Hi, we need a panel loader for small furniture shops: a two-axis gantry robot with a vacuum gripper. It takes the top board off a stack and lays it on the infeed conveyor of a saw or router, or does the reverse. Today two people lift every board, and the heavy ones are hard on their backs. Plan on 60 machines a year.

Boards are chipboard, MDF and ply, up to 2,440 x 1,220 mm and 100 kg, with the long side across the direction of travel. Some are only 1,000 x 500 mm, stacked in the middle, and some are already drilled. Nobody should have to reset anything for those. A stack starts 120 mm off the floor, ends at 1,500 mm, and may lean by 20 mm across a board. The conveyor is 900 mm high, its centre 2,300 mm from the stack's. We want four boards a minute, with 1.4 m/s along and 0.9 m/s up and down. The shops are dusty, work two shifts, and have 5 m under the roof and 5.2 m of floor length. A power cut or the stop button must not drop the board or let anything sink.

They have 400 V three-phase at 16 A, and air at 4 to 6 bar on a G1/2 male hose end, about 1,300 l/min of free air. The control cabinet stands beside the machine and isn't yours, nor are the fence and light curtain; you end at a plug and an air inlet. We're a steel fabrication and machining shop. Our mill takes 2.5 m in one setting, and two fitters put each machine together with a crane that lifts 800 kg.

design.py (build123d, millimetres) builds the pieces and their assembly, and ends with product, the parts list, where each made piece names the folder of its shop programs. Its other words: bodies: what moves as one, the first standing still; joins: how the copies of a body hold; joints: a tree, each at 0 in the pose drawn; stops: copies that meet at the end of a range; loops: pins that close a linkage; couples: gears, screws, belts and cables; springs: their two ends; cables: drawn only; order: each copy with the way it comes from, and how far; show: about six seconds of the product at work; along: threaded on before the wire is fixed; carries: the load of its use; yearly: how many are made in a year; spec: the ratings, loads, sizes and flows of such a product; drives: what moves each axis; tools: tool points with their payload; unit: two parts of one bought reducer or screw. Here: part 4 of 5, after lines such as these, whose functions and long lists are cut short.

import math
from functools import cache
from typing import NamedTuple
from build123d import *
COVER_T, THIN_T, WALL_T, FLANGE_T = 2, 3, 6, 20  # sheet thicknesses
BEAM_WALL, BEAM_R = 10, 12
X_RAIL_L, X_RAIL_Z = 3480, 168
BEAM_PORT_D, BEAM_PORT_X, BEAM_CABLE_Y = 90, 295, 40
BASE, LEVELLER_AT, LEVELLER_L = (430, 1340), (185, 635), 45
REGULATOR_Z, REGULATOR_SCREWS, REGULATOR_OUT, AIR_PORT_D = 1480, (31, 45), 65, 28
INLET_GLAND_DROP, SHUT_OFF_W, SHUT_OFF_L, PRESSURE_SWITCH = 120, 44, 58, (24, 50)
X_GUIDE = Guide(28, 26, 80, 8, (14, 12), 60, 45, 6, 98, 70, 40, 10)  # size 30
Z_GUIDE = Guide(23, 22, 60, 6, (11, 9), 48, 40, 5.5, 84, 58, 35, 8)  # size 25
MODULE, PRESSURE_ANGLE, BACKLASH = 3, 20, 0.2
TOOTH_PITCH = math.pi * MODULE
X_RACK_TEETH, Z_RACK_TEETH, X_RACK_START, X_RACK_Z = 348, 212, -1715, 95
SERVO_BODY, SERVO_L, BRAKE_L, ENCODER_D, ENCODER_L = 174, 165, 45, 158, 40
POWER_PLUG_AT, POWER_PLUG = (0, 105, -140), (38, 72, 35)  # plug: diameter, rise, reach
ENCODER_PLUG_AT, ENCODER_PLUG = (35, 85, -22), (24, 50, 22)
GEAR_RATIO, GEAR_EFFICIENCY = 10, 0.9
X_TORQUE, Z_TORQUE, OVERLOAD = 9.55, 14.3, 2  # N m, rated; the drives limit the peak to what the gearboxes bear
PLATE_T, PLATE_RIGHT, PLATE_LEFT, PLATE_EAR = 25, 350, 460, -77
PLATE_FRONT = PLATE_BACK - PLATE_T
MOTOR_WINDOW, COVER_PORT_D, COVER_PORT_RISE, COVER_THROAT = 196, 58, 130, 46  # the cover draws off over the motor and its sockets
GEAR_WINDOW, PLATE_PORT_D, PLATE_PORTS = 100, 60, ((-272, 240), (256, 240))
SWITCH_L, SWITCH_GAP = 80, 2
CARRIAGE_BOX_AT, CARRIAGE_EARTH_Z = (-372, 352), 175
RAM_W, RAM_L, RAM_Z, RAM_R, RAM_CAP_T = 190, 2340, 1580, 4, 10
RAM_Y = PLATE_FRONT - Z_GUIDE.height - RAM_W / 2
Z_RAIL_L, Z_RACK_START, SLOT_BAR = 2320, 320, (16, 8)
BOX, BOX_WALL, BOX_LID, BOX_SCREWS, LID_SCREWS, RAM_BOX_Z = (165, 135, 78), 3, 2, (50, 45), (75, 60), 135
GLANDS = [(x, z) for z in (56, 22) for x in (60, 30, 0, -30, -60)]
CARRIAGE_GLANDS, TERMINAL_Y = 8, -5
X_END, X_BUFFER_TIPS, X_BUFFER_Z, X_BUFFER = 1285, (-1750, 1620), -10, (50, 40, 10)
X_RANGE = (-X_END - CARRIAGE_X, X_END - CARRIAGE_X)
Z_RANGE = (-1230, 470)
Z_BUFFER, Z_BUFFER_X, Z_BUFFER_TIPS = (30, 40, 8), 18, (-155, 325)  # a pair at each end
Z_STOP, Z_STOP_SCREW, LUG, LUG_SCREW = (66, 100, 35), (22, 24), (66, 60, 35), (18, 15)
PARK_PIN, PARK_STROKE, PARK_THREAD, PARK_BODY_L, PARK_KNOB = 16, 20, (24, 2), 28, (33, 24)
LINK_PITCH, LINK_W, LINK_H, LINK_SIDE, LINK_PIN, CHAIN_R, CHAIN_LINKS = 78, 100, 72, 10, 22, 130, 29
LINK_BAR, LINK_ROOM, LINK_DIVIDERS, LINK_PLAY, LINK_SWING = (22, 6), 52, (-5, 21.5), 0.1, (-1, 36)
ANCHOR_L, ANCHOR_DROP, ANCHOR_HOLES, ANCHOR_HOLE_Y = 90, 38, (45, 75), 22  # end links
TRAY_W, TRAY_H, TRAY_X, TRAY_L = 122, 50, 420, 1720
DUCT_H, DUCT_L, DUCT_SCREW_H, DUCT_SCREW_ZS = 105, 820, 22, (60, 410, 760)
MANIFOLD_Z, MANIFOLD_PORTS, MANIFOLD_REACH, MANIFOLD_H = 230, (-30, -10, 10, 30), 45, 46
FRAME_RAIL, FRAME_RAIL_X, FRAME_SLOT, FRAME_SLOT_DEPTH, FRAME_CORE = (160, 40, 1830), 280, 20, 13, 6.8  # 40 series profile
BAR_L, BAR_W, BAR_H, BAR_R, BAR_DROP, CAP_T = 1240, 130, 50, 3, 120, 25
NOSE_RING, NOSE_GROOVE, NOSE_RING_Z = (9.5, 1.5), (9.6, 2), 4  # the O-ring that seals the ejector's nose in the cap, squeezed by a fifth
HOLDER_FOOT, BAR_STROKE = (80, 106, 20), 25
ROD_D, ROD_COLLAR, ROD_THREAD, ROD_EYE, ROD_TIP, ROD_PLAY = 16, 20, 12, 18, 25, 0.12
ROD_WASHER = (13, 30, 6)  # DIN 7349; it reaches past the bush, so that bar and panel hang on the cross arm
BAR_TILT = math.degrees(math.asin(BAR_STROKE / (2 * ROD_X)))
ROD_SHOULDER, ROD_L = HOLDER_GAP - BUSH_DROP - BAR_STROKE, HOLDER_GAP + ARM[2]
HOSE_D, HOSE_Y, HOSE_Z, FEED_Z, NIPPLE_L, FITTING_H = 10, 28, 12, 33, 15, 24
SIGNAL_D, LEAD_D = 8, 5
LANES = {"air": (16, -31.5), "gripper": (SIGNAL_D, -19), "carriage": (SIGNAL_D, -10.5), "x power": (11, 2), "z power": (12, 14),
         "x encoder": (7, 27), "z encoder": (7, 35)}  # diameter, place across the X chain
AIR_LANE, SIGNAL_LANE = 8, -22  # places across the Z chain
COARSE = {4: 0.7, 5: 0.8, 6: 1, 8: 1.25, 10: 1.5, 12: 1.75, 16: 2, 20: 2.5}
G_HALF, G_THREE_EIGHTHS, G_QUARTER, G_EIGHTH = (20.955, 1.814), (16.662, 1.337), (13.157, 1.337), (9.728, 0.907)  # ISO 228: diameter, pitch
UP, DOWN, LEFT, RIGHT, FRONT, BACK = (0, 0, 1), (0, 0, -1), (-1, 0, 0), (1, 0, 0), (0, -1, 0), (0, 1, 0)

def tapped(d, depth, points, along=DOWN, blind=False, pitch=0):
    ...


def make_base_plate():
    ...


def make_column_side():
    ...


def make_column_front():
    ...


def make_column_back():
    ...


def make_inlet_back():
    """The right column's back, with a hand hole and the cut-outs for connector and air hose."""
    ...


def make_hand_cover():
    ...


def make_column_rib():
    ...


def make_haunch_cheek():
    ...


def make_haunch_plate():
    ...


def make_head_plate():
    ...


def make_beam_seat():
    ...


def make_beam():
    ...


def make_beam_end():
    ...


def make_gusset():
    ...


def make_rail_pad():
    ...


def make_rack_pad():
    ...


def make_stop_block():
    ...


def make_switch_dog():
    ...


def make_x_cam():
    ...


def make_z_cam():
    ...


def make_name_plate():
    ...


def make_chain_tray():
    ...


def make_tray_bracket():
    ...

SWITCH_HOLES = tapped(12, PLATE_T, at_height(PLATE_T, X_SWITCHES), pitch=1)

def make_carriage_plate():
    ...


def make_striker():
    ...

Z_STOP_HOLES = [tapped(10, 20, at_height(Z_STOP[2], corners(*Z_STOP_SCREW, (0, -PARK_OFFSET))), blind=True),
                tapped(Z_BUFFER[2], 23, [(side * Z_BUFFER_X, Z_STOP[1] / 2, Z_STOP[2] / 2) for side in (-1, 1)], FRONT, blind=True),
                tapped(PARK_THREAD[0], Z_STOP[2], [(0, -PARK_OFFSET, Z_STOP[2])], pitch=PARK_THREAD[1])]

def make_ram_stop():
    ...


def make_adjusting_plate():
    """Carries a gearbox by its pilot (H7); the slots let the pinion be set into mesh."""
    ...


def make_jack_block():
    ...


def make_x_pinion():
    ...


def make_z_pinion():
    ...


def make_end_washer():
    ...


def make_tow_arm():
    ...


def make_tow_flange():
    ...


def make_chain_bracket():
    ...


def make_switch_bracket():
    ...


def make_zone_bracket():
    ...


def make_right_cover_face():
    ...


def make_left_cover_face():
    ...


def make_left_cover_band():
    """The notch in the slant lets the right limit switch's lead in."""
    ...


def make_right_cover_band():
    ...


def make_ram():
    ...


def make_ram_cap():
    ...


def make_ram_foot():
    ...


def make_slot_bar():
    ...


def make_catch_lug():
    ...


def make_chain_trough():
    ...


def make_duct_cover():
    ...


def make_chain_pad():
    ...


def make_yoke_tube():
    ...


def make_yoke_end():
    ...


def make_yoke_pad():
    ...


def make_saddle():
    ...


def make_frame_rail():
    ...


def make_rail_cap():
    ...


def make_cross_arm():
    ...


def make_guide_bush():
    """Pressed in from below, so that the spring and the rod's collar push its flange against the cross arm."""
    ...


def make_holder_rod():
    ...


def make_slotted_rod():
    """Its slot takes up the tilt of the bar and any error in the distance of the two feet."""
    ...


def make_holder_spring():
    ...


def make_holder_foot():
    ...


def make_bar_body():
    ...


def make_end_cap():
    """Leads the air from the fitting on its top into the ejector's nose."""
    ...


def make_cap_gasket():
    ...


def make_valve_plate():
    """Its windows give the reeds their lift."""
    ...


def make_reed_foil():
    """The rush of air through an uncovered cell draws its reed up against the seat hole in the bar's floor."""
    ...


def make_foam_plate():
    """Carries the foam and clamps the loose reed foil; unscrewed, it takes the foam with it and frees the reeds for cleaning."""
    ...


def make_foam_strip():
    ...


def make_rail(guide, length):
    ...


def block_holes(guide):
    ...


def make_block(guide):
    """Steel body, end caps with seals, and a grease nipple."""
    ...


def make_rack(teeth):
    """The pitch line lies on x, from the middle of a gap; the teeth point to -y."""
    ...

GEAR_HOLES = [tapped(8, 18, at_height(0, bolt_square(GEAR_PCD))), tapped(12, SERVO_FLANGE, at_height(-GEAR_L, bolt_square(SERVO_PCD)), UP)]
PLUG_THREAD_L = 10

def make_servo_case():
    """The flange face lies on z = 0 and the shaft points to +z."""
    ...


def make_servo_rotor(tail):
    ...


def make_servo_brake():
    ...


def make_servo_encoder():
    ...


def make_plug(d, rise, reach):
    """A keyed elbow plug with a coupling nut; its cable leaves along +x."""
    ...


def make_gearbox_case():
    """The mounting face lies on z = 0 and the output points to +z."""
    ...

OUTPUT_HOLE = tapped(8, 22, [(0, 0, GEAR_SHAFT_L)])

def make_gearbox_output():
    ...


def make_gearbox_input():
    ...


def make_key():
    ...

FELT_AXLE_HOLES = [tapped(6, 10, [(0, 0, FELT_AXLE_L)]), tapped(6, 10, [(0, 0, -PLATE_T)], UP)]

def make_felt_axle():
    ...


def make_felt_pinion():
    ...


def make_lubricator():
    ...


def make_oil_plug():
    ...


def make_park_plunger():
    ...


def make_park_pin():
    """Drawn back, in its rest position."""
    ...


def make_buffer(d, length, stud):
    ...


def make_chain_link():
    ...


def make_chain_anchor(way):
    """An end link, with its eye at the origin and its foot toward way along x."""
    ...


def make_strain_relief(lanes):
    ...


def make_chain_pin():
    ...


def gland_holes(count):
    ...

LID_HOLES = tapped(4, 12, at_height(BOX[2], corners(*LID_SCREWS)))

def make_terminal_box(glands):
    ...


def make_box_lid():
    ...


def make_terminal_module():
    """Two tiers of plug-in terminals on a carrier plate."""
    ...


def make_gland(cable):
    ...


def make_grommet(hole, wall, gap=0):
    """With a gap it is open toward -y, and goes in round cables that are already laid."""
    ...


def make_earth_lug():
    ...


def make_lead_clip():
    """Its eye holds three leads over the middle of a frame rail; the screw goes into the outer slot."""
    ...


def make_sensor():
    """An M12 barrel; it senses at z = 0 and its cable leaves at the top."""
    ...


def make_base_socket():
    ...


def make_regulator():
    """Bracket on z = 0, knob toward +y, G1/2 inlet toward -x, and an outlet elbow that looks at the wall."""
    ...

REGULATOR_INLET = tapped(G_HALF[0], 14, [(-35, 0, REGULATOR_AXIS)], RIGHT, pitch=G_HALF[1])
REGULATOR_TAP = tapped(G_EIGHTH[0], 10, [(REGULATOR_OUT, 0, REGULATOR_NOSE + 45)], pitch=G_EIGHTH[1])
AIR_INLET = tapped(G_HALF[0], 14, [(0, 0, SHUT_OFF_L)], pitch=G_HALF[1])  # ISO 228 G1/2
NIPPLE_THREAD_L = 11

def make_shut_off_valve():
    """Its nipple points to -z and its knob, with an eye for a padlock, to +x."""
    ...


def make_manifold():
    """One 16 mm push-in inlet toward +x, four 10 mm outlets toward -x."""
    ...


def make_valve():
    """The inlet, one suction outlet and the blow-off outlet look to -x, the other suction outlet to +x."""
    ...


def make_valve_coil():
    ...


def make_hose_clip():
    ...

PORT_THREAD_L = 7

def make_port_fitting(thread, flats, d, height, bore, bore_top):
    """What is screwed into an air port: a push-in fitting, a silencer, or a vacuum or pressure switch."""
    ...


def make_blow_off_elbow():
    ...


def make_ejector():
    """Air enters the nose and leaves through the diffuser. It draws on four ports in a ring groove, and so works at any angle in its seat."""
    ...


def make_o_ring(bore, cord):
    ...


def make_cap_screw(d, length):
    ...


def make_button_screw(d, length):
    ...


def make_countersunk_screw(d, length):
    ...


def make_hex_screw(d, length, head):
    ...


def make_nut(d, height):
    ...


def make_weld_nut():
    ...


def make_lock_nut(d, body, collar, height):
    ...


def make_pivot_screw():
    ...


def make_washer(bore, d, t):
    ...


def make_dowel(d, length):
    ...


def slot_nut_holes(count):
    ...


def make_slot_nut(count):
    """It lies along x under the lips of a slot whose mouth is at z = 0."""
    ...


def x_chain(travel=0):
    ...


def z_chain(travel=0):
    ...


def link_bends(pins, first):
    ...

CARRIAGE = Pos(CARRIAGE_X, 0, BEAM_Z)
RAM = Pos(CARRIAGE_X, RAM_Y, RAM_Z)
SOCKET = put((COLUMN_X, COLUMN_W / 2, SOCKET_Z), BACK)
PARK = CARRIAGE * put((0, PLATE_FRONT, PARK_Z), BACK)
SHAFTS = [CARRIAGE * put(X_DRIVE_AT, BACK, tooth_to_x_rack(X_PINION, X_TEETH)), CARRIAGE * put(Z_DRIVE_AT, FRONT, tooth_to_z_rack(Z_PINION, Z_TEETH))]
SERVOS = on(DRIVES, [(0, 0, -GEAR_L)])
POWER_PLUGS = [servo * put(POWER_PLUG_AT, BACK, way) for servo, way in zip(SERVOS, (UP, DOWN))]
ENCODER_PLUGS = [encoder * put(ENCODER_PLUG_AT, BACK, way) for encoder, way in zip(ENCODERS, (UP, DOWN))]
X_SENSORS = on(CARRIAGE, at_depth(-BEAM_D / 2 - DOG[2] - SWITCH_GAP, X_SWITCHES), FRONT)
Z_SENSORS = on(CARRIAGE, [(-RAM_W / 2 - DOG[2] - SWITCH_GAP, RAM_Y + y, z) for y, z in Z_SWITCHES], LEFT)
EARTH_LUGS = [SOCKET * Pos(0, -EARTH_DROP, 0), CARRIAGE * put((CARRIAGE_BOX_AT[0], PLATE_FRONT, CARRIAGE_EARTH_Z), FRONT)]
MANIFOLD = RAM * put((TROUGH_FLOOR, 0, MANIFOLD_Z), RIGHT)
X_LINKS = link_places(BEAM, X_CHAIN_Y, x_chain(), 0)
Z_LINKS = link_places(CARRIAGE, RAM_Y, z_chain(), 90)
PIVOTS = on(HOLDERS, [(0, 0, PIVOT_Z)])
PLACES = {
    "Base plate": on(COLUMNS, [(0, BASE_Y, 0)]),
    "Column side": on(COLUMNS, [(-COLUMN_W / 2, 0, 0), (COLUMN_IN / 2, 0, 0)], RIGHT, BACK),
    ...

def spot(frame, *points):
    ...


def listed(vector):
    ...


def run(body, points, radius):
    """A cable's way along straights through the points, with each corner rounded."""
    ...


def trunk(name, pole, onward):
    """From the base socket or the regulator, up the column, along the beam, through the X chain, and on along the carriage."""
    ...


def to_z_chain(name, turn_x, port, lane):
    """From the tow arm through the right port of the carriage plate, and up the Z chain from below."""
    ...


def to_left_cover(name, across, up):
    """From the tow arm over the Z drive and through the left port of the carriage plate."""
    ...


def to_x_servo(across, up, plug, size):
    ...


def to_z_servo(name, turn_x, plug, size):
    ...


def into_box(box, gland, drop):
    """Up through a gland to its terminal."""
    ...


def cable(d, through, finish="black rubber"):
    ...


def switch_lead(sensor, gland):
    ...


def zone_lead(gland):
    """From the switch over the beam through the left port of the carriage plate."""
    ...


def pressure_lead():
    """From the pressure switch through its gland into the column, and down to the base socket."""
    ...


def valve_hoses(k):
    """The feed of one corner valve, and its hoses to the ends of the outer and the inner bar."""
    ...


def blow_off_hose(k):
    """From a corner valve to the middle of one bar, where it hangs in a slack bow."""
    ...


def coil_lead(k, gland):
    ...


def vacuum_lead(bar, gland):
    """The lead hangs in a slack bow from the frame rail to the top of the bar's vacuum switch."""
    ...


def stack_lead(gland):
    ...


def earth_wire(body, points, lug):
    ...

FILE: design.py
def all_cables():
    def duct_top(lane):
        return spot(Z_LINKS[-1], (LINK_PITCH / 2, lane, 0), (ANCHOR_L + 60, lane, 0))

    past, (under, terminal) = RAM_W / 2 + DUCT_H - 8, into_box(1, 0, 53)
    air = duct_top(AIR_LANE) + spot(MANIFOLD, (MANIFOLD_REACH + 100, 0, MANIFOLD_H), (MANIFOLD_REACH, 0, MANIFOLD_H))
    signal = duct_top(SIGNAL_LANE) + spot(RAM, (past, SIGNAL_LANE, MANIFOLD_Z + 150), (past, SIGNAL_LANE, -2), (past, under.Y - RAM_Y, -2))
    trunks = {
        "air": to_z_chain("air", 125, 10, AIR_LANE) + run("ram", air, 55),
        "gripper": to_z_chain("gripper", 100, -14, SIGNAL_LANE) + run("ram", signal + [under, terminal], 28),
        "carriage": trunk("carriage", 4, to_left_cover("carriage", 16, -12) + spot(CARRIAGE, (PLATE_PORTS[0][0] + 16, PLATE_FRONT - GLANDS[0][1], 165))
                          + into_box(0, 0, CARRIAGE_BOX_AT[1] - BOX[1] / 2 - 165)),
        "x power": trunk("x power", 3, to_left_cover("x power", 2, 8) + to_x_servo(5, 3, POWER_PLUGS[0], POWER_PLUG)),
        "z power": trunk("z power", 2, to_z_servo("z power", 150, POWER_PLUGS[1], POWER_PLUG)),
        "x encoder": trunk("x encoder", 1, to_left_cover("x encoder", -12, 8) + to_x_servo(-8, 0, ENCODER_PLUGS[0], ENCODER_PLUG)),
        "z encoder": trunk("z encoder", 0, to_z_servo("z encoder", 170, ENCODER_PLUGS[1], ENCODER_PLUG)),
    }
    return [*[cable(LANES[name][0], through) for name, through in trunks.items()],
            *[switch_lead(sensor, gland) for sensor, gland in zip(X_SENSORS + Z_SENSORS, (3, 4, 2, 1, 6))],
            zone_lead(5),
            pressure_lead(),
            *[hose for k in range(4) for hose in valve_hoses(k)],
            *[coil_lead(k, gland) for k, gland in enumerate((4, 1, 9, 5))],
            *[vacuum_lead(bar, gland) for bar, gland in enumerate((3, 2, 7, 8))],
            stack_lead(6),
            *[blow_off_hose(k) for k in range(4)],
            earth_wire("frame", spot(SOCKET, (0, -21.5, 14)), EARTH_LUGS[0]),
            earth_wire("carriage", into_box(0, 7, 30)[::-1], EARTH_LUGS[1])]


# ---------------------------------------------------------------- bodies, joints, joins

def each(*pieces):
    return [f"{piece}-{k}" for piece in pieces for k in range(1, len(PLACES[piece]) + 1)]


def share(k, parts, *pieces):
    """Of each piece, the copies in the k-th of so many like groups."""
    return [name for piece in pieces for n in [len(PLACES[piece]) // parts] for name in each(piece)[k * n:(k + 1) * n]]


BAR_PIECES = ("Bar body", "Ejector", "Nose seal", "Cap gasket", "End cap", "End cap screw", "Hose fitting", "Silencer", "Vacuum switch", "Blow off elbow",
              "Valve plate", "Reed foil", "Foam plate", "Foam screw", "Foam strip", "Holder nut", "Holder foot", "Holder screw", "Holder spring",
              "Pivot screw", "Pivot nut")
ROD_COPIES = [rod for k in range(4) for rod in share(k, 4, "Holder rod", "Slotted rod")]
BOX_PIECES = ("Terminal module", "Box screw", "Box lid", "Lid screw", "Trunk gland")
CHAINS = (("x", X_LINKS, x_chain, 0, "frame", "carriage"), ("z", Z_LINKS, z_chain, 90, "carriage", "ram"))


def pins_at(axis, k):
    return share(k, CHAIN_LINKS + 1, f"{axis.upper()} chain pin")


def all_bodies():
    bodies = {
        "frame": each("Beam"),
        "carriage": each("Carriage plate", "X block", "X block screw", "Z block", "Z block screw", "Striker", "Striker screw", "Ram stop", "Ram stop screw",
                         "Z buffer", "Adjusting plate", "Adjusting washer", "Adjusting plate screw", "Jack block", "Jack block screw", "Jack screw", "Jack nut",
                         "Gearbox", "Gearbox screw", "X servo", "X brake", "X encoder", "Z servo", "Z brake", "Z encoder", "Servo screw", "Power plug", "Encoder plug",
                         "Felt axle", "Lubricator", "Proximity switch", "Switch bracket", "Switch bracket screw", "Tow flange", "Tow arm", "Tow screw",
                         "Chain bracket", "Chain bracket screw", "Left cover band", "Left cover face", "Right cover band", "Right cover face", "Cover screw",
                         "Cover grommet", "Carriage box", "Bracket end screw", "Oil plug", "Park plunger", "Zone bracket", "Zone bracket screw")
        + share(0, 2, *BOX_PIECES, "Chain towed end", "Towed end screw", "Z strain relief")
        + share(1, 2, "Chain fixed end", "X strain relief", "Earth lug", "Earth screw")
        + each("Sensor nut")[:-1] + each("Lead gland")[:CARRIAGE_GLANDS - 1] + pins_at("z", 0),
        "ram": each("Ram", "Slot bar", "Z rail", "Z rail screw", "Z rack", "Z rack screw", "Ram cap", "Ram cap screw", "Ram foot", "Ram foot screw", "Catch lug",
                    "Lug screw", "Chain trough", "Trough screw", "Trough nut", "Dog nut", "Chain pad", "Chain pad screw", "Air manifold", "Manifold screw",
                    "Duct cover", "Duct screw", "Gripper box", "Yoke tube", "Yoke end", "Yoke pad", "Saddle", "Yoke screw", "Yoke dowel", "Frame rail",
                    "Rail cap", "Saddle screw", "Saddle nut", "Cross arm", "Arm screw", "Arm nut", "Guide bush", "Solenoid valve", "Valve coil",
                    "Valve screw", "Hose clip", "Clip screw", "Stack sensor", "Duct nut", "Lead clip", "Lead clip screw", "Lead clip nut",
                    "Rail cap screw", "Z cam")
        + share(1, 2, *BOX_PIECES, "Chain towed end", "Towed end screw", "Z strain relief", "Switch dog", "Dog screw", "Cam screw")
        + each("Sensor nut")[-1:] + each("Lead gland")[CARRIAGE_GLANDS - 1:],
        "park pin": each("Park pin"),
    }
    for k, axis in enumerate("xz"):
        bodies[f"{axis} pinion"] = each(f"{axis.upper()} pinion") + share(k, 2, "Gearbox output", "Pinion key", "End washer", "Pinion screw")
        bodies[f"{axis} rotor"] = each(f"{axis.upper()} servo rotor") + share(k, 2, "Gearbox input")
        bodies[f"{axis} oiler"] = share(k, 2, "Felt pinion")
    bodies.update({f"rod {k + 1}": [rod] + share(k, 8, "Rod washer", "Rod nut") for k, rod in enumerate(ROD_COPIES)})
    bodies.update({f"bar {k + 1}": share(k, 4, *BAR_PIECES) for k in range(4)})
    bodies.update({f"{axis} link {k}": [f"{axis.upper()} chain link-{k}"] + pins_at(axis, k) for axis in "xz" for k in range(1, CHAIN_LINKS + 1)})
    return bodies


def joint(name, kind, base, moves, place, axis, **more):
    return {"name": name, "type": kind, "on": base, "moves": moves, "at": list(place.position), "axis": list(axis), **more}


def all_joints():
    joints = [joint("x", "slide", "frame", "carriage", PLACES["X block"][2], RIGHT, range=list(X_RANGE)),
              joint("z", "slide", "carriage", "ram", PLACES["Z block"][0], UP, range=list(Z_RANGE))]
    for k, axis in enumerate("xz"):
        joints += [joint(f"{axis} {part}", "hinge", "carriage", f"{axis} {part}", places[k], BACK)
                   for part, places in (("pinion", SHAFTS), ("rotor", SERVOS), ("oiler", PLACES["Felt pinion"]))]
    joints += [joint("park", "slide", "carriage", "park pin", PARK, FRONT, range=[0, PARK_STROKE], holds_by=each("Park plunger", "Park pin"))]
    joints += [joint(f"rod {k + 1}", "slide", "ram", f"rod {k + 1}", bush, UP, range=[0, BAR_STROKE]) for k, bush in enumerate(PLACES["Guide bush"])]
    joints += [joint(f"bar {k + 1}", "hinge", f"rod {2 * k + 1}", f"bar {k + 1}", pivot, FRONT, range=[-BAR_TILT, BAR_TILT]) for k, pivot in enumerate(PIVOTS[0::2])]
    for axis, links, shape, first, base, _ in CHAINS:
        joints += [joint(f"{axis} link {k}", "hinge", f"{axis} link {k - 1}" if k > 1 else base, f"{axis} link {k}", links[k], FRONT,
                         range=[round(end - bend, 1) for end in LINK_SWING], limp=True)
                   for k, bend in enumerate(link_bends(shape(), first)[:-1], 1)]
    return joints


def mm_per_degree(teeth):
    return teeth * TOOTH_PITCH / 360


def rack_force(torque, teeth):
    return round(torque * GEAR_RATIO * GEAR_EFFICIENCY / (MODULE * teeth / 2000), -1)


def drive(axis, torque, teeth, speed, **more):
    force = rack_force(torque, teeth)
    return {"joint": axis.lower(), "by": each(f"{axis} servo", f"{axis} servo rotor"), "rated": force, "peak": OVERLOAD * force, "speed": speed, **more}


def joined(how, firsts, seconds):
    return [[a, b, how] for a in firsts for b in seconds]


def all_joins():
    """Frame, tray, tow arm and yoke are MIG welded; the covers are TIG welded and ground."""
    # The dowels (m6 in H7) are drawn at their nominal size
    # A column's front and back are welded to its base plate too, along an edge that no join lists
    # All screws on carriage, ram and gripper go in with thread-locker, which no join lists
    joins = (joined("weld", each("Beam end", "Beam seat", "Gusset", "Rail pad", "Rack pad"), each("Beam"))
             + joined("weld", each("Tray bracket"), each("Chain tray")) + joined("weld", each("Tow arm"), each("Tow flange"))
             + joined("weld", each("Left cover face"), each("Left cover band")) + joined("weld", each("Right cover face"), each("Right cover band"))
             + joined("weld", each("Yoke end", "Yoke pad", "Saddle"), each("Yoke tube")) + joined("press", each("Yoke dowel"), each("Yoke pad"))
             + joined("weld", each("Duct nut"), each("Chain trough")) + joined("glue", each("Name plate"), each("Beam")))
    for k, (back, axis) in enumerate((("Column back", "X"), ("Inlet back", "Z"))):
        sides, walls, head = share(k, 2, "Column side"), share(k, 2, "Column front") + each(back), share(k, 2, "Head plate")
        joins += joined("weld", walls, sides) + joined("weld", share(k, 2, "Column rib"), walls + sides[:1])
        joins += joined("weld", sides, share(k, 2, "Base plate")) + joined("weld", sides + walls, head)
        joins += joined("weld", share(k, 2, "Haunch cheek"), head + [sides[1 - k]] + share(k, 2, "Haunch plate"))
        joins += joined("weld", share(k, 2, "Gusset"), share(k, 2, "Beam seat")) + joined("press", share(k, 2, "Seat dowel"), head)
    for k in range(4):
        joins += [[*share(k, 4, "Valve plate", "Bar body"), "glue"], [*share(k, 4, "Foam strip", "Foam plate"), "glue"]]
        joins += joined("press", share(k, 4, "Guide bush"), share(k, 4, "Cross arm"))
    return joins


# ---------------------------------------------------------------- order of assembly

def step(copies, way=None, travel=80):
    return {"put": copies, "from": list(way), "travel": travel} if way else {"put": copies}


def group(name, *steps):
    return {"group": name, "steps": list(steps)}


def from_both_sides(copies, way, travel=80):
    """The even copies come against way, the odd ones along it."""
    return [step(copies[0::2], [-v for v in way], travel), step(copies[1::2], way, travel)]


def column_steps(k, back):
    def own(piece):
        return share(k, 2, piece)

    inward = (RIGHT, LEFT)[k]
    return [group(f"column {k + 1}", step(own("Column side")[:1]), step(own("Column rib"), RIGHT), step(own("Column front"), FRONT), step(each(back), BACK),
                  step(own("Column side")[1:], RIGHT), step(own("Base plate"), DOWN), step(own("Head plate"), UP), step(own("Haunch cheek"), inward, 200),
                  step(own("Haunch plate"), (inward[0], 0, -1), 200), step(own("Levelling nut"), UP), step(own("Levelling screw"), UP)),
            step([f"@column {k + 1}"], UP, 200)]


def beam_steps():
    gussets = each("Gusset")
    off_the_rail = [[X_RAIL_L / 2 + X_GUIDE.block_l / 2 + 15 - side * place.position.X for place in PLACES["X block"]] for side in (-1, 1)]
    return [group("beam", step(each("Beam")), *from_both_sides(each("Beam end"), RIGHT), step(each("Beam seat"), DOWN),
                  step(gussets[2:6], FRONT), step(gussets[:2] + gussets[6:], BACK), step(each("Rail pad"), FRONT), step(each("Rack pad"), FRONT),
                  step(["Beam grommet-1"], BACK), step(["Beam grommet-2"], DOWN), step(each("X rail"), FRONT), step(each("X rail screw"), FRONT),
                  step(each("X rack"), FRONT), step(each("X rack screw"), FRONT),
                  {"put": ["X block-1", "X block-4"], "path": [[-off_the_rail[0][0], 0, 0], [0, -150, 0]]},
                  {"put": ["X block-2", "X block-3"], "path": [[off_the_rail[1][1], 0, 0], [0, -150, 0]]},
                  step(each("Stop block"), FRONT), step(each("Stop screw"), FRONT), *from_both_sides(each("X buffer"), LEFT, 30),
                  step(share(0, 2, "Switch dog"), FRONT), step(share(0, 2, "Dog screw"), FRONT), step(each("Name plate"), FRONT),
                  step(each("X cam"), UP), step(share(0, 2, "Cam screw"), UP)),
            step(["@beam"], UP, 300), step(each("Seat dowel"), UP), step(each("Seat screw"), UP),
            group("air unit", step(each("Filter regulator")), step(each("Shut off valve"), RIGHT), step(each("Pressure switch"), BACK)),
            step(each("Base socket", "Hose grommet", "Inlet gland", "Hand cover") + ["Earth lug-1"], BACK), step(["@air unit"], BACK),
            step(each("Socket screw", "Regulator screw", "Hand cover screw") + ["Earth screw-1"], BACK),
            group("tray", step(each("Chain tray")), step(each("Tray bracket"), DOWN)), step(["@tray"], BACK), step(each("Tray screw"), BACK, 200)]


def box_steps(k, box, glands):
    return [step(each(box), FRONT), step(share(k, 2, "Trunk gland") + glands, DOWN, 20), step(share(k, 2, "Terminal module"), FRONT, 120),
            step(share(k, 2, "Box screw"), FRONT, 120), step(share(k, 2, "Box lid"), FRONT), step(share(k, 2, "Lid screw"), FRONT)]


def carriage_steps():
    """The ram comes to the plate on the bench with its blocks on the rails, so that they align before they are tightened; the plunger then holds it."""
    switches, nuts = each("Proximity switch"), each("Sensor nut")
    jacks = [step(share(k, 2, piece), way) for k, (face, edge) in enumerate(((FRONT, DOWN), (BACK, LEFT)))
             for piece, way in (("Jack block", face), ("Jack block screw", face), ("Jack nut", edge), ("Jack screw", edge))]
    return [group("tow arm", step(each("Tow flange")), step(each("Tow arm"), BACK)),
            group("z switches", step(each("Switch bracket")), step(switches[2:5], LEFT), step(nuts[2:5], RIGHT), step(nuts[5:8], LEFT)),
            group("upper stop", step(["Ram stop-2"]), step(each("Park plunger", "Park pin"), BACK)),
            group("carriage", step(each("Carriage plate")), step(["Ram stop-1"], FRONT), step(["@upper stop"], FRONT), step(each("Ram stop screw"), BACK),
                  step(share(0, 2, "Z buffer"), DOWN), step(share(1, 2, "Z buffer"), UP),
                  step(each("Striker"), BACK), step(each("Striker screw"), FRONT), *jacks,
                  *box_steps(0, "Carriage box", each("Lead gland")[:CARRIAGE_GLANDS - 1]), step(switches[:2], FRONT), step(nuts[:2], FRONT),
                  step(each("Zone bracket"), BACK), step(each("Zone bracket screw"), BACK, 220),
                  step(switches[5:], UP), step(nuts[8:9], DOWN), step(nuts[9:10], UP),
                  step(["@ram"], FRONT, 300), step(each("Z block screw"), BACK),
                  step(each("Chain bracket"), FRONT), step(["@z switches"], FRONT, 220), step(each("Chain bracket screw", "Switch bracket screw"), FRONT, 220),
                  step(["Earth lug-2"], FRONT), step(["Earth screw-2"], FRONT),
                  step(share(0, 2, "Felt axle", "Felt pinion"), BACK), step(["Oil plug-1"], BACK), step(["Lubricator-1"], FRONT),
                  step(share(1, 2, "Felt axle", "Felt pinion"), FRONT, 300), step(["Oil plug-2"], BACK), step(["Lubricator-2"], FRONT, 300)),
            step(["@carriage"], FRONT, 200), step(each("X block screw"), FRONT),
            step(["@tow arm"], BACK, 200), step(each("Tow screw"), BACK, 600)]


def ram_steps():
    return [group("trough", step(each("Chain trough")), step(share(0, 2, "Duct nut"), BACK, 30), step(share(1, 2, "Duct nut"), FRONT, 30)),
            group("ram", step(each("Ram")), step(each("Slot bar", "Trough nut", "Dog nut"), UP, RAM_L + 50), step(each("Z rail"), BACK),
                  step(each("Z rail screw"), BACK), step(each("Z rack"), BACK), step(each("Z rack screw"), BACK),
                  step(share(0, 2, "Z block"), DOWN, 700), step(share(1, 2, "Z block"), UP, 1400),
                  step(each("Ram cap"), UP), step(each("Ram cap screw"), UP), step(each("Ram foot"), DOWN), step(each("Ram foot screw"), DOWN),
                  step(each("Catch lug"), BACK), step(each("Lug screw"), BACK),
                  step(share(1, 2, "Switch dog") + each("Z cam"), LEFT), step(share(1, 2, "Dog screw", "Cam screw"), LEFT), step(["@trough"], RIGHT),
                  step(each("Trough screw", "Chain pad", "Air manifold"), RIGHT), step(each("Chain pad screw", "Manifold screw"), RIGHT),
                  *box_steps(1, "Gripper box", each("Lead gland")[CARRIAGE_GLANDS - 1:]))]


def gearbox_steps(k, axis, inward, outward):
    def own(*pieces):
        return share(k, 2, *pieces)

    key_way = listed(Plane(SHAFTS[k]).x_dir)
    return [group(f"{axis} gearbox", step(own("Gearbox", "Gearbox output", "Gearbox input")), step(own("Adjusting plate"), inward, 120),
                  step(own("Gearbox screw"), inward, 120), step(own("Pinion key"), key_way), step(each(f"{axis} pinion"), inward),
                  step(own("End washer"), inward), step(own("Pinion screw"), inward)),
            step([f"@{axis} gearbox"], outward, 400), step(own("Adjusting washer"), outward, 400), step(own("Adjusting plate screw"), outward, 400)]


def servo_steps(k, parts, outward):
    return [step(each(*parts), outward, 200), step(share(k, 2, "Servo screw"), outward, 300)]


def holder_steps(k):
    return group(f"holder {k + 1}", step(share(k, 8, "Holder foot")), step([ROD_COPIES[k]], UP), step(share(k, 8, "Pivot screw"), FRONT, 100),
                 step(share(k, 8, "Pivot nut"), BACK))


def bar_steps(k):
    def own(*pieces):
        return share(k, 4, *pieces)

    screws = own("End cap screw")
    return group(f"bar {k + 1}", step(own("Bar body")), step(own("Holder nut"), RIGHT, BAR_L), *from_both_sides(own("Ejector"), RIGHT, 130),
                 *from_both_sides(own("Nose seal"), RIGHT),
                 *from_both_sides(own("Cap gasket"), RIGHT), *from_both_sides(own("End cap"), RIGHT), step(screws[:4], LEFT), step(screws[4:], RIGHT),
                 *[step(own(layer), DOWN) for layer in ("Valve plate", "Reed foil", "Foam plate", "Foam strip", "Foam screw")],
                 step(own("Hose fitting", "Silencer", "Vacuum switch", "Blow off elbow"), UP), *[step([f"@holder {2 * k + n}"], UP) for n in (1, 2)],
                 step(own("Holder screw"), UP), step(own("Holder spring"), UP, 200))


def gripper_steps():
    return [*[holder_steps(k) for k in range(8)], *[bar_steps(k) for k in range(4)],
            group("yoke", step(each("Yoke tube")), *from_both_sides(each("Yoke end"), RIGHT), step(each("Yoke pad"), UP), step(each("Saddle"), DOWN),
                  step(each("Yoke dowel"), UP)),
            group("gripper", step(each("Frame rail")), step(each("Saddle nut", "Arm nut", "Lead clip nut"), FRONT, FRAME_RAIL[2] + 50), step(["@yoke"], UP),
                  step(each("Cross arm"), UP), step(each("Saddle screw", "Arm screw"), UP), step(each("Guide bush"), DOWN),
                  *[step(share(k, 2, piece), way) for piece in ("Rail cap", "Rail cap screw") for k, way in enumerate((FRONT, BACK))],
                  *[step([f"@bar {k + 1}"], DOWN, 200) for k in range(4)],
                  step(each("Rod washer"), UP), step(each("Rod nut"), UP), *[step(share(k, 4, "Solenoid valve", "Valve coil"), UP) for k in range(4)],
                  step(each("Hose clip", "Lead clip", "Stack sensor"), UP), step(each("Valve screw", "Clip screw", "Lead clip screw") + each("Sensor nut")[-1:], UP)),
            step(["@gripper"], DOWN, 200), step(each("Yoke screw"), DOWN, 300)]


def chain_group(k, axis, links):
    """The links are pinned together on a bench, from the fixed end to the towed one."""
    names = share(k, 2, "Chain fixed end") + each(f"{axis.upper()} chain link") + share(k, 2, "Chain towed end")
    ways = [listed((Plane(a).x_dir + Plane(b).x_dir).normalized()) for a, b in zip(links, links[1:])]
    return group(f"{axis} chain", step(names[:1]),
                 *[s for n, way in enumerate(ways) for s in (step([names[n + 1]], way), *from_both_sides(pins_at(axis, n), BACK, 15))],
                 step(each(f"{axis.upper()} strain relief"), listed(Plane(links[-1]).x_dir), 30))


def all_steps():
    return [*column_steps(0, "Column back"), *column_steps(1, "Inlet back"), *beam_steps(), *ram_steps(), *carriage_steps(),
            *gearbox_steps(0, "X", BACK, FRONT), *gearbox_steps(1, "Z", FRONT, BACK),
            *servo_steps(0, ("X servo", "X servo rotor", "X brake", "X encoder"), FRONT), *servo_steps(1, ("Z servo", "Z servo rotor", "Z brake", "Z encoder"), BACK),
            *gripper_steps(),
            chain_group(0, "x", X_LINKS), {"put": ["@x chain"], "path": [[0, 0, TRAY_H + 10], [0, 300, 0]]},
            step(each("Fixed end screw") + share(0, 2, "Towed end screw"), UP, 100), step(each("Fixed end nut"), DOWN),
            chain_group(1, "z", Z_LINKS), step(["@z chain"], UP, 1500),
            step(each("Bracket end screw") + share(1, 2, "Towed end screw"), RIGHT, 100),
            step(each("Duct cover"), RIGHT, 110), step(share(0, 2, "Duct screw"), FRONT), step(share(1, 2, "Duct screw"), BACK, 20),
            group("left cover", step(each("Left cover band")), step(each("Left cover face"), FRONT)),
            group("right cover", step(each("Right cover band")), step(each("Right cover face"), FRONT)),
            step(["@left cover"], FRONT, 530), step(["@right cover"], RIGHT, 450), step(share(0, 2, "Cover screw"), UP), step(share(1, 2, "Cover screw"), DOWN),
            step(each("Cover grommet"), FRONT, 20), *[step(share(k, 2, "Power plug", "Encoder plug"), way, 40) for k, way in enumerate((UP, RIGHT))]]


# ---------------------------------------------------------------- the working cycle

PICK, PLACE = (0, -700), (1800, -400)


def dwell(at):
    """The vacuum builds up, or is let go."""
    return {"move": {"x": at[0], "z": at[1]}, "seconds": 0.3}


def travel_to(start, end, arch, seconds):
    """Both axes move together on an arched path, and the chains roll with them."""
    count, frames = math.ceil(max(abs(end[0] - start[0]), abs(end[1] - start[1])) / 30), []
    for k in range(1, count + 1):
        s = (1 - math.cos(math.pi * k / count)) / 2
        move = {"x": start[0] + (end[0] - start[0]) * s, "z": start[1] + (end[1] - start[1]) * s + 4 * arch * s * (1 - s)}
        for axis, _, shape, first, _, _ in CHAINS:
            bends = zip(link_bends(shape(move[axis]), first), link_bends(shape(), first))
            move.update({f"{axis} link {n}": now - drawn for n, (now, drawn) in enumerate(bends, 1) if 1 < n < CHAIN_LINKS})
        frames.append({"move": {name: round(value, 4) for name, value in move.items()}, "seconds": round(seconds / count, 4), "steady": True})
    return frames


# ---------------------------------------------------------------- materials and bought units

STEEL, SHEET, GEAR_STEEL = "mild steel S235", "steel DC01", "case-hardening steel 16MnCr5"
ALU, ALU_SHEET, PROFILE = "aluminium 6061-T6", "aluminium 5052-H32", "aluminium 6063-T6"
WHITE, DARK_PAINT, BLACK_PAINT, BLACK_PLASTIC, RUBBER = "#dde3e8 paint", "#33373a paint", "black paint", "black plastic", "black rubber"
BLACK, ZINC, RAIL_STEEL, ANODISED, GREY_ANODISED = "blackened steel", "zinc steel", "#5a5d60 steel", "aluminium", "#9ea6a9 anodised"
X_SERVO = "AC servo motor 180 frame, 400 V 2 kW, 9.55 N m, 3000 rpm at most, with 12 N m brake and multi-turn absolute encoder"
Z_SERVO = "AC servo motor 180 frame, 400 V 3 kW, 14.3 N m, 3000 rpm at most, with 25 N m brake and multi-turn absolute encoder"
GEARBOX = "planetary gearbox 115 frame, 10:1, with 32 mm shaft, taper roller output bearings and shaft seals"
FELT_OILER = "felt lubricating pinion module 3, 18 teeth, on its axle"
DRAG_CHAIN = "drag chain, pitch 78, bend radius 130"
PLUNGER = "indexing plunger M24 x 2 with rest position, hardened pin 16 x 20"
SOLENOID_VALVE = "double solenoid valve 24 V 4 W, suction normally open and blow-off normally closed, with push-in ports"


def threads_of(*sets):
    return [{"male": False, "d": h.d, "pitch": h.pitch, "from": list(p), "to": list(Vector(p) + Vector(h.along) * h.depth)} for h in sets for p in h.points]


def male_thread(d, pitch, z0, z1):
    return {"male": True, "d": d, "pitch": pitch, "from": [0, 0, z0], "to": [0, 0, z1]}


def made(folder, material, finish, **more):
    return {"folder": folder, "material": material, "finish": finish, **more}


def standard(name, finish):
    return {"bought": name, "finish": finish}


def coupling_nut(plug, at=(0, 0, 0), along=UP):
    return tapped(plug[0] - 8, PLUG_THREAD_L, [at], along, pitch=1)


def bought(name, finish, material, grams, *holes, male=None, socket=None):
    threads = threads_of(*holes) + ([male_thread(*male)] if male else [])
    threads += [{**thread, "male": True} for thread in threads_of(coupling_nut(*socket, BACK))] if socket else []
    return {"bought": name, "finish": finish, "material": material, "grams": grams, **({"threads": threads} if threads else {})}


ROD_THREADS = [male_thread(ROD_THREAD, COARSE[ROD_THREAD], ROD_L, ROD_L + ROD_TIP)]
SLOT_NUT = bought("slot nut M8 for an 8 mm slot", ZINC, "steel", 15, slot_nut_holes(1))
DOUBLE_SLOT_NUT = bought("double slot nut M8 for an 8 mm slot", ZINC, "steel", 54, slot_nut_holes(2))


def copies(name, piece):
    return [place * piece for place in PLACES[name]]


if __name__ == "__main__":
    assembly = Compound(children=[
        *copies("Base plate", make_base_plate()),  # Base plate
        *copies("Column side", make_column_side()),  # Column side
        *copies("Column front", make_column_front()),  # Column front
        *copies("Column back", make_column_back()),  # Column back
        *copies("Inlet back", make_inlet_back()),  # Inlet back
        *copies("Column rib", make_column_rib()),  # Column rib
        *copies("Haunch cheek", make_haunch_cheek()),  # Haunch cheek
        *copies("Haunch plate", make_haunch_plate()),  # Haunch plate
        *copies("Head plate", make_head_plate()),  # Head plate
        *copies("Levelling screw", make_hex_screw(20, LEVELLER_L, 12.5)),  # Levelling screw
        *copies("Levelling nut", make_nut(20, 10)),  # Levelling nut
        *copies("Base socket", make_base_socket()),  # Base socket
        *copies("Socket screw", make_cap_screw(4, 10)),  # Socket screw
        *copies("Earth lug", make_earth_lug()),  # Earth lug
        *copies("Earth screw", make_cap_screw(6, 8)),  # Earth screw
        *copies("Filter regulator", make_regulator()),  # Filter regulator
        *copies("Regulator screw", make_cap_screw(6, 10)),  # Regulator screw
        *copies("Hose grommet", make_grommet(AIR_PORT_D, WALL_T)),  # Hose grommet
        *copies("Shut off valve", make_shut_off_valve()),  # Shut off valve
        *copies("Pressure switch", make_port_fitting(G_EIGHTH, 14, *PRESSURE_SWITCH, 3, 4)),  # Pressure switch
        *copies("Inlet gland", make_gland(LEAD_D)),  # Inlet gland
        *copies("Hand cover", make_hand_cover()),  # Hand cover
        *copies("Hand cover screw", make_button_screw(5, 12)),  # Hand cover screw
        *copies("Beam", make_beam()),  # Beam
        *copies("Beam end", make_beam_end()),  # Beam end
        *copies("Beam seat", make_beam_seat()),  # Beam seat
        *copies("Gusset", make_gusset()),  # Gusset
        *copies("Rail pad", make_rail_pad()),  # Rail pad
        *copies("Rack pad", make_rack_pad()),  # Rack pad
        *copies("Seat screw", make_cap_screw(16, 40)),  # Seat screw
        *copies("Seat dowel", make_dowel(12, 40)),  # Seat dowel
        *copies("Beam grommet", make_grommet(BEAM_PORT_D, BEAM_WALL)),  # Beam grommet
        *copies("X rail", make_rail(X_GUIDE, X_RAIL_L)),  # X rail
        *copies("X rail screw", make_cap_screw(8, 35)),  # X rail screw
        *copies("X rack", make_rack(X_RACK_TEETH)),  # X rack
        *copies("X rack screw", make_cap_screw(8, 35)),  # X rack screw
        *copies("Stop block", make_stop_block()),  # Stop block
        *copies("Stop screw", make_cap_screw(10, 50)),  # Stop screw
        *copies("X buffer", make_buffer(*X_BUFFER)),  # X buffer
        *copies("Switch dog", make_switch_dog()),  # Switch dog
        *copies("Dog screw", make_countersunk_screw(8, 20)),  # Dog screw
        *copies("X cam", make_x_cam()),  # X cam
        *copies("Z cam", make_z_cam()),  # Z cam
        *copies("Cam screw", make_countersunk_screw(8, 20)),  # Cam screw
        *copies("Name plate", make_name_plate()),  # Name plate
        *copies("Chain tray", make_chain_tray()),  # Chain tray
        *copies("Tray bracket", make_tray_bracket()),  # Tray bracket
        *copies("Tray screw", make_cap_screw(8, 16)),  # Tray screw
        *copies("X block", make_block(X_GUIDE)),  # X block
        *copies("Carriage plate", make_carriage_plate()),  # Carriage plate
        *copies("X block screw", make_cap_screw(8, 20)),  # X block screw
        *copies("Z block", make_block(Z_GUIDE)),  # Z block
        *copies("Z block screw", make_cap_screw(6, 20)),  # Z block screw
        *copies("Striker", make_striker()),  # Striker
        *copies("Striker screw", make_cap_screw(10, 40)),  # Striker screw
        *copies("Ram stop", make_ram_stop()),  # Ram stop
        *copies("Ram stop screw", make_cap_screw(10, 40)),  # Ram stop screw
        *copies("Z buffer", make_buffer(*Z_BUFFER)),  # Z buffer
        *copies("Park plunger", make_park_plunger()),  # Park plunger
        *copies("Park pin", make_park_pin()),  # Park pin
        *copies("Adjusting plate", make_adjusting_plate()),  # Adjusting plate
        *copies("Adjusting washer", make_washer(10.5, 20, 2)),  # Adjusting washer
        *copies("Adjusting plate screw", make_cap_screw(10, 40)),  # Adjusting plate screw
        *copies("Jack block", make_jack_block()),  # Jack block
        *copies("Jack block screw", make_cap_screw(6, 35)),  # Jack block screw
        *copies("Jack screw", make_hex_screw(8, 45, 5.3)),  # Jack screw
        *copies("Jack nut", make_nut(8, 6.8)),  # Jack nut
        *copies("Gearbox", make_gearbox_case()),  # Gearbox
        *copies("Gearbox output", make_gearbox_output()),  # Gearbox output
        *copies("Gearbox input", make_gearbox_input()),  # Gearbox input
        *copies("Gearbox screw", make_cap_screw(8, 25)),  # Gearbox screw
        *copies("Pinion key", make_key()),  # Pinion key
        *copies("X pinion", make_x_pinion()),  # X pinion
        *copies("Z pinion", make_z_pinion()),  # Z pinion
        *copies("End washer", make_end_washer()),  # End washer
        *copies("Pinion screw", make_countersunk_screw(8, 25)),  # Pinion screw
        *copies("X servo", make_servo_case()),  # X servo
        *copies("X servo rotor", make_servo_rotor(BRAKE_L)),  # X servo rotor
        *copies("X brake", make_servo_brake()),  # X brake
        *copies("X encoder", make_servo_encoder()),  # X encoder
        *copies("Z servo", make_servo_case()),  # Z servo
        *copies("Z servo rotor", make_servo_rotor(BRAKE_L)),  # Z servo rotor
        *copies("Z brake", make_servo_brake()),  # Z brake
        *copies("Z encoder", make_servo_encoder()),  # Z encoder
        *copies("Servo screw", make_cap_screw(12, 35)),  # Servo screw
        *copies("Power plug", make_plug(*POWER_PLUG)),  # Power plug
        *copies("Encoder plug", make_plug(*ENCODER_PLUG)),  # Encoder plug
        *copies("Felt axle", make_felt_axle()),  # Felt axle
        *copies("Felt pinion", make_felt_pinion()),  # Felt pinion
        *copies("Lubricator", make_lubricator()),  # Lubricator
        *copies("Oil plug", make_oil_plug()),  # Oil plug
        *copies("Proximity switch", make_sensor()),  # Proximity switch
        *copies("Sensor nut", make_nut(12, 6)),  # Sensor nut
        *copies("Switch bracket", make_switch_bracket()),  # Switch bracket
        *copies("Switch bracket screw", make_cap_screw(6, 16)),  # Switch bracket screw
        *copies("Zone bracket", make_zone_bracket()),  # Zone bracket
        *copies("Zone bracket screw", make_cap_screw(6, 16)),  # Zone bracket screw
        *copies("Tow flange", make_tow_flange()),  # Tow flange
        *copies("Tow arm", make_tow_arm()),  # Tow arm
        *copies("Tow screw", make_cap_screw(8, 25)),  # Tow screw
        *copies("Chain bracket", make_chain_bracket()),  # Chain bracket
        *copies("Chain bracket screw", make_cap_screw(8, 20)),  # Chain bracket screw
        *copies("Left cover band", make_left_cover_band()),  # Left cover band
        *copies("Left cover face", make_left_cover_face()),  # Left cover face
        *copies("Right cover band", make_right_cover_band()),  # Right cover band
        *copies("Right cover face", make_right_cover_face()),  # Right cover face
        *copies("Cover screw", make_button_screw(5, 12)),  # Cover screw
        *copies("Cover grommet", make_grommet(COVER_PORT_D, COVER_T, COVER_THROAT)),  # Cover grommet
        *copies("Carriage box", make_terminal_box(CARRIAGE_GLANDS)),  # Carriage box
        *copies("Gripper box", make_terminal_box(len(GLANDS))),  # Gripper box
        *copies("Terminal module", make_terminal_module()),  # Terminal module
        *copies("Box screw", make_cap_screw(5, 12)),  # Box screw
        *copies("Box lid", make_box_lid()),  # Box lid
        *copies("Lid screw", make_button_screw(4, 10)),  # Lid screw
        *copies("Trunk gland", make_gland(SIGNAL_D)),  # Trunk gland
        *copies("Lead gland", make_gland(LEAD_D)),  # Lead gland
        *copies("Ram", make_ram()),  # Ram
        *copies("Slot bar", make_slot_bar()),  # Slot bar
        *copies("Z rail", make_rail(Z_GUIDE, Z_RAIL_L)),  # Z rail
        *copies("Z rail screw", make_cap_screw(6, 30)),  # Z rail screw
        *copies("Z rack", make_rack(Z_RACK_TEETH)),  # Z rack
        *copies("Z rack screw", make_cap_screw(8, 35)),  # Z rack screw
        *copies("Ram cap", make_ram_cap()),  # Ram cap
        *copies("Ram cap screw", make_button_screw(10, 25)),  # Ram cap screw
        *copies("Ram foot", make_ram_foot()),  # Ram foot
        *copies("Ram foot screw", make_cap_screw(10, 30)),  # Ram foot screw
        *copies("Catch lug", make_catch_lug()),  # Catch lug
        *copies("Lug screw", make_cap_screw(10, 45)),  # Lug screw
        *copies("Chain trough", make_chain_trough()),  # Chain trough
        *copies("Trough screw", make_button_screw(8, 16)),  # Trough screw
        *copies("Trough nut", make_slot_nut(1)),  # Trough nut
        *copies("Dog nut", make_slot_nut(2)),  # Dog nut
        *copies("Chain pad", make_chain_pad()),  # Chain pad
        *copies("Chain pad screw", make_countersunk_screw(8, 25)),  # Chain pad screw
        *copies("Air manifold", make_manifold()),  # Air manifold

        *copies("Manifold screw", make_cap_screw(8, 25)),  # Manifold screw
        *copies("Duct cover", make_duct_cover()),  # Duct cover
        *copies("Duct nut", make_weld_nut()),  # Duct nut
        *copies("Duct screw", make_button_screw(5, 10)),  # Duct screw
        *copies("Chain fixed end", make_chain_anchor(-1)),  # Chain fixed end
        *copies("Chain towed end", make_chain_anchor(1)),  # Chain towed end
        *copies("X strain relief", make_strain_relief(LANES.values())),  # X strain relief
        *copies("Z strain relief", make_strain_relief([(LANES["air"][0], AIR_LANE), (SIGNAL_D, SIGNAL_LANE)])),  # Z strain relief
        *copies("Fixed end screw", make_cap_screw(6, 16)),  # Fixed end screw
        *copies("Fixed end nut", make_nut(6, 5.2)),  # Fixed end nut
        *copies("Bracket end screw", make_cap_screw(6, 12)),  # Bracket end screw
        *copies("Towed end screw", make_cap_screw(6, 12)),  # Towed end screw
        *copies("X chain link", make_chain_link()),  # X chain link
        *copies("Z chain link", make_chain_link()),  # Z chain link
        *copies("X chain pin", make_chain_pin()),  # X chain pin
        *copies("Z chain pin", make_chain_pin()),  # Z chain pin
        *copies("Yoke tube", make_yoke_tube()),  # Yoke tube
        *copies("Yoke end", make_yoke_end()),  # Yoke end
        *copies("Yoke pad", make_yoke_pad()),  # Yoke pad
        *copies("Saddle", make_saddle()),  # Saddle
        *copies("Yoke screw", make_cap_screw(10, 35)),  # Yoke screw
        *copies("Yoke dowel", make_dowel(10, 30)),  # Yoke dowel
        *copies("Frame rail", make_frame_rail()),  # Frame rail
        *copies("Rail cap", make_rail_cap()),  # Rail cap
        *copies("Rail cap screw", make_button_screw(8, 20)),  # Rail cap screw
        *copies("Saddle screw", make_cap_screw(8, 20)),  # Saddle screw
        *copies("Saddle nut", make_slot_nut(1)),  # Saddle nut
        *copies("Cross arm", make_cross_arm()),  # Cross arm
        *copies("Arm screw", make_countersunk_screw(8, 25)),  # Arm screw
        *copies("Arm nut", make_slot_nut(2)),  # Arm nut
        *copies("Guide bush", make_guide_bush()),  # Guide bush
        *copies("Holder rod", make_holder_rod()),  # Holder rod
        *copies("Slotted rod", make_slotted_rod()),  # Slotted rod
        *copies("Pivot screw", make_pivot_screw()),  # Pivot screw
        *copies("Pivot nut", make_lock_nut(6, 5.2, 9.2, 7)),  # Pivot nut
        *copies("Holder spring", make_holder_spring()),  # Holder spring
        *copies("Holder foot", make_holder_foot()),  # Holder foot
        *copies("Holder screw", make_cap_screw(8, 35)),  # Holder screw
        *copies("Holder nut", make_slot_nut(2)),  # Holder nut
        *copies("Rod washer", make_washer(*ROD_WASHER)),  # Rod washer
        *copies("Rod nut", make_lock_nut(ROD_THREAD, 10.8, 16.5, 14.4)),  # Rod nut
        *copies("Bar body", make_bar_body()),  # Bar body
        *copies("Ejector", make_ejector()),  # Ejector
        *copies("Nose seal", make_o_ring(*NOSE_RING)),  # Nose seal
        *copies("Cap gasket", make_cap_gasket()),  # Cap gasket
        *copies("End cap", make_end_cap()),  # End cap
        *copies("End cap screw", make_cap_screw(5, 30)),  # End cap screw
        *copies("Hose fitting", make_port_fitting(G_QUARTER, 17, 16, FITTING_H, 7, FITTING_H)),  # Hose fitting
        *copies("Silencer", make_port_fitting(G_THREE_EIGHTHS, 22, 24, 50, 12, 44)),  # Silencer
        *copies("Vacuum switch", make_port_fitting(G_EIGHTH, 14, 18, 42, 3, 4)),  # Vacuum switch
        *copies("Blow off elbow", make_blow_off_elbow()),  # Blow off elbow
        *copies("Valve plate", make_valve_plate()),  # Valve plate
        *copies("Reed foil", make_reed_foil()),  # Reed foil
        *copies("Foam plate", make_foam_plate()),  # Foam plate
        *copies("Foam screw", make_button_screw(4, 12)),  # Foam screw
        *copies("Foam strip", make_foam_strip()),  # Foam strip
        *copies("Solenoid valve", make_valve()),  # Solenoid valve
        *copies("Valve coil", make_valve_coil()),  # Valve coil
        *copies("Valve screw", make_cap_screw(5, 50)),  # Valve screw
        *copies("Hose clip", make_hose_clip()),  # Hose clip
        *copies("Clip screw", make_cap_screw(5, 12)),  # Clip screw
        *copies("Lead clip", make_lead_clip()),  # Lead clip
        *copies("Lead clip screw", make_cap_screw(8, 20)),  # Lead clip screw
        *copies("Lead clip nut", make_slot_nut(1)),  # Lead clip nut
        *copies("Stack sensor", make_sensor()),  # Stack sensor
    ])

product = {
    "name": "Two-axis gantry panel loader with foam vacuum bars",
    "yearly": 60,
    "pieces": {
        "Base plate": made("base_plate", STEEL, WHITE),
        "Column side": made("column_side", STEEL, WHITE),
        "Column front": made("column_front", STEEL, WHITE),
        "Column back": made("column_back", STEEL, WHITE),
        "Inlet back": made("inlet_back", STEEL, WHITE),
        "Column rib": made("column_rib", STEEL, WHITE),
        "Haunch cheek": made("haunch_cheek", STEEL, WHITE),
        "Haunch plate": made("haunch_plate", STEEL, WHITE),
        "Head plate": made("head_plate", STEEL, WHITE),
        "Levelling screw": standard("ISO4017 M20x45", BLACK),
        "Levelling nut": standard("ISO4035 M20", BLACK),
        "Base socket": bought("heavy connector, size 24B bulkhead socket with six keyed modules, 500 V 40 A", "grey paint", "aluminium", 450),
        "Socket screw": standard("ISO4762 M4x10", ZINC),
        "Earth lug": bought("ring terminal M6 for the earth wire", "tin", "copper", 3),
        "Earth screw": standard("ISO4762 M6x8", ZINC),
        "Filter regulator": bought("air filter regulator G1/2, 10 bar, with gauge, bracket and 16 mm elbow", "light grey paint", "aluminium", 900, REGULATOR_INLET, REGULATOR_TAP),
        "Regulator screw": standard("ISO4762 M6x10", ZINC),
        "Hose grommet": bought("rubber grommet 28 x 6", RUBBER, "rubber", 5),
        "Shut off valve": bought("lockable shut-off and dump valve G1/2", "light grey paint", "aluminium", 280, AIR_INLET, male=(*G_HALF, 0, -NIPPLE_THREAD_L)),
        "Pressure switch": bought("pressure sensor G1/8, 10 bar, PNP, 24 V", "chrome", "brass", 70, male=(*G_EIGHTH, 0, -PORT_THREAD_L)),
        "Inlet gland": bought("cable gland M16 for 5 mm", BLACK_PLASTIC, "PA6", 8, male=(16, 1.5, 0, -8)),
        "Hand cover": made("hand_cover", SHEET, WHITE),
        "Hand cover screw": standard("ISO7380 M5x12", ZINC),
        "Beam": made("beam", STEEL, WHITE),
        "Beam end": made("beam_end", STEEL, WHITE),
        "Beam seat": made("beam_seat", STEEL, WHITE),
        "Gusset": made("gusset", STEEL, WHITE),
        "Rail pad": made("rail_pad", STEEL, WHITE),
        "Rack pad": made("rack_pad", STEEL, WHITE),
        "Seat screw": standard("ISO4762 M16x40", BLACK),
        "Seat dowel": standard("ISO2338 12x40", "steel"),
        "Beam grommet": bought("rubber grommet 90 x 10", RUBBER, "rubber", 20),
        "X rail": bought("linear guide rail size 30 x 3480, hardened and ground", RAIL_STEEL, "steel", 15550),
        "X rail screw": standard("ISO4762 M8x35", BLACK),
        "X rack": bought("rack module 3, 29 x 29 x 3280 in matched lengths, hardened and ground", BLACK, "steel", 18700),
        "X rack screw": standard("ISO4762 M8x35", BLACK),
        "Stop block": made("stop_block", STEEL, BLACK),
        "Stop screw": standard("ISO4762 M10x50", BLACK),
        "X buffer": bought("polyurethane buffer 50 x 40 with M10 stud", "#9a9a4a plastic", "TPU", 110, male=(10, 1.5, 0, -20)),
        "Switch dog": made("switch_dog", STEEL, BLACK),
        "Dog screw": standard("ISO10642 M8x20", BLACK),
        "X cam": made("x_cam", STEEL, BLACK),
        "Z cam": made("z_cam", STEEL, BLACK),
        "Cam screw": standard("ISO10642 M8x20", BLACK),
        "Name plate": made("name_plate", ALU_SHEET, "#aab3cc paint"),
        "Chain tray": made("chain_tray", STEEL, WHITE),
        "Tray bracket": made("tray_bracket", STEEL, WHITE),
        "Tray screw": standard("ISO4762 M8x16", BLACK),
        "X block": bought("linear guide ball block size 30, preloaded", "steel", "steel", 880, block_holes(X_GUIDE)),
        "Carriage plate": made("carriage_plate", STEEL, WHITE, threads=threads_of(SWITCH_HOLES)),
        "X block screw": standard("ISO4762 M8x20", BLACK),
        "Z block": bought("linear guide ball block size 25, preloaded", "steel", "steel", 510, block_holes(Z_GUIDE)),
        "Z block screw": standard("ISO4762 M6x20", BLACK),
        "Striker": made("striker", STEEL, BLACK),
        "Striker screw": standard("ISO4762 M10x40", BLACK),
        "Ram stop": made("ram_stop", STEEL, BLACK, threads=threads_of(Z_STOP_HOLES[2])),
        "Ram stop screw": standard("ISO4762 M10x40", BLACK),
        "Z buffer": bought("polyurethane buffer 30 x 40, 90 Shore A, with M8 stud", "#9a9a4a plastic", "TPU", 48, male=(8, 1.25, 0, -20)),
        "Park plunger": bought(PLUNGER, BLACK, "steel", 150, male=(*PARK_THREAD, 0, -Z_STOP[2])),
        "Park pin": bought(PLUNGER, BLACK, "steel", 160),
        "Adjusting plate": made("adjusting_plate", STEEL, BLACK),
        "Adjusting washer": standard("ISO7089 M10", ZINC),
        "Adjusting plate screw": standard("ISO4762 M10x40", BLACK),
        "Jack block": made("jack_block", STEEL, BLACK),
        "Jack block screw": standard("ISO4762 M6x35", BLACK),
        "Jack screw": standard("ISO4017 M8x45", ZINC),
        "Jack nut": standard("ISO4032 M8", ZINC),
        "Gearbox": bought(GEARBOX, BLACK_PAINT, "steel", 7000, *GEAR_HOLES),
        "Gearbox output": bought(GEARBOX, "steel", "steel", 2730, OUTPUT_HOLE),
        "Gearbox input": bought(GEARBOX, "steel", "steel", 900),
        "Gearbox screw": standard("ISO4762 M8x25", BLACK),
        "Pinion key": bought("parallel key DIN 6885 A 10 x 8 x 50", "steel", "steel", 30),
        "X pinion": made("x_pinion", GEAR_STEEL, "steel"),
        "Z pinion": made("z_pinion", GEAR_STEEL, "steel"),
        "End washer": made("end_washer", "steel C45", BLACK),
        "Pinion screw": standard("ISO10642 M8x25", BLACK),
        "X servo": bought(X_SERVO, BLACK_PAINT, "steel", 8800, socket=(POWER_PLUG, POWER_PLUG_AT)),
        "X servo rotor": bought(X_SERVO, "steel", "steel", 4000),
        "X brake": bought(X_SERVO, BLACK_PAINT, "steel", 4000),
        "X encoder": bought(X_SERVO, BLACK_PAINT, "aluminium", 700, socket=(ENCODER_PLUG, ENCODER_PLUG_AT)),
        "Z servo": bought(Z_SERVO, BLACK_PAINT, "steel", 12000, socket=(POWER_PLUG, POWER_PLUG_AT)),
        "Z servo rotor": bought(Z_SERVO, "steel", "steel", 5800),
        "Z brake": bought(Z_SERVO, BLACK_PAINT, "steel", 4000),
        "Z encoder": bought(Z_SERVO, BLACK_PAINT, "aluminium", 700, socket=(ENCODER_PLUG, ENCODER_PLUG_AT)),
        "Servo screw": standard("ISO4762 M12x35", BLACK),
        "Power plug": bought("keyed elbow plug with M30 coupling nut, 500 V 23 A", "#2c3033 paint", "aluminium", 180, coupling_nut(POWER_PLUG)),
        "Encoder plug": bought("keyed elbow plug with M16 coupling nut, 10 poles", "#2c3033 paint", "aluminium", 60, coupling_nut(ENCODER_PLUG)),
        "Felt axle": bought(FELT_OILER, "steel", "steel", 65, *FELT_AXLE_HOLES, male=(10, 1.5, 0, -PLATE_T)),
        "Felt pinion": bought(FELT_OILER, "felt", "felt", 20),
        "Lubricator": bought("single-point lubricator 60 ml", "#d9a520 plastic", "PA6", 110, male=(6, 1, 0, -8)),
        "Oil plug": bought("screw plug M6 with captive seal", ZINC, "steel", 3, male=(6, 1, 0, -8)),
        "Proximity switch": bought("inductive proximity sensor M12 x 80, 4 mm, PNP, 24 V", "chrome", "brass", 35, male=(12, 1, 0, SWITCH_L)),
        "Sensor nut": standard("ISO4035 M12x1", ZINC),
        "Switch bracket": made("switch_bracket", STEEL, WHITE),
        "Switch bracket screw": standard("ISO4762 M6x16", BLACK),
        "Zone bracket": made("zone_bracket", STEEL, WHITE),
        "Zone bracket screw": standard("ISO4762 M6x16", BLACK),
        "Tow flange": made("tow_flange", STEEL, DARK_PAINT),
        "Tow arm": made("tow_arm", STEEL, DARK_PAINT),
        "Tow screw": standard("ISO4762 M8x25", BLACK),
        "Chain bracket": made("chain_bracket", STEEL, WHITE),
        "Chain bracket screw": standard("ISO4762 M8x20", BLACK),
        "Left cover band": made("left_cover_band", SHEET, WHITE),
        "Left cover face": made("left_cover_face", SHEET, WHITE),
        "Right cover band": made("right_cover_band", SHEET, WHITE),
        "Right cover face": made("right_cover_face", SHEET, WHITE),
        "Cover screw": standard("ISO7380 M5x12", ZINC),
        "Cover grommet": bought("open rubber grommet 58 x 2", RUBBER, "rubber", 5),
        "Carriage box": bought("die-cast terminal box 165 x 135 x 78, eight M16 entries", WHITE, "aluminium", 520, gland_holes(CARRIAGE_GLANDS), LID_HOLES),
        "Gripper box": bought("die-cast terminal box 165 x 135 x 78, ten M16 entries", WHITE, "aluminium", 520, gland_holes(len(GLANDS)), LID_HOLES),
        "Terminal module": bought("terminal block module, ten keyed plug-in ways, 8 A", "#2f7d46 plastic", "PA6", 220),
        "Box screw": standard("ISO4762 M5x12", ZINC),
        "Box lid": bought("terminal box lid 165 x 135", WHITE, "aluminium", 120),
        "Lid screw": standard("ISO7380 M4x10", ZINC),
        "Trunk gland": bought("cable gland M16 for 8 mm", BLACK_PLASTIC, "PA6", 8, male=(16, 1.5, 0, -8)),
        "Lead gland": bought("cable gland M16 for 5 mm", BLACK_PLASTIC, "PA6", 8, male=(16, 1.5, 0, -8)),
        "Ram": made("ram", PROFILE, GREY_ANODISED),
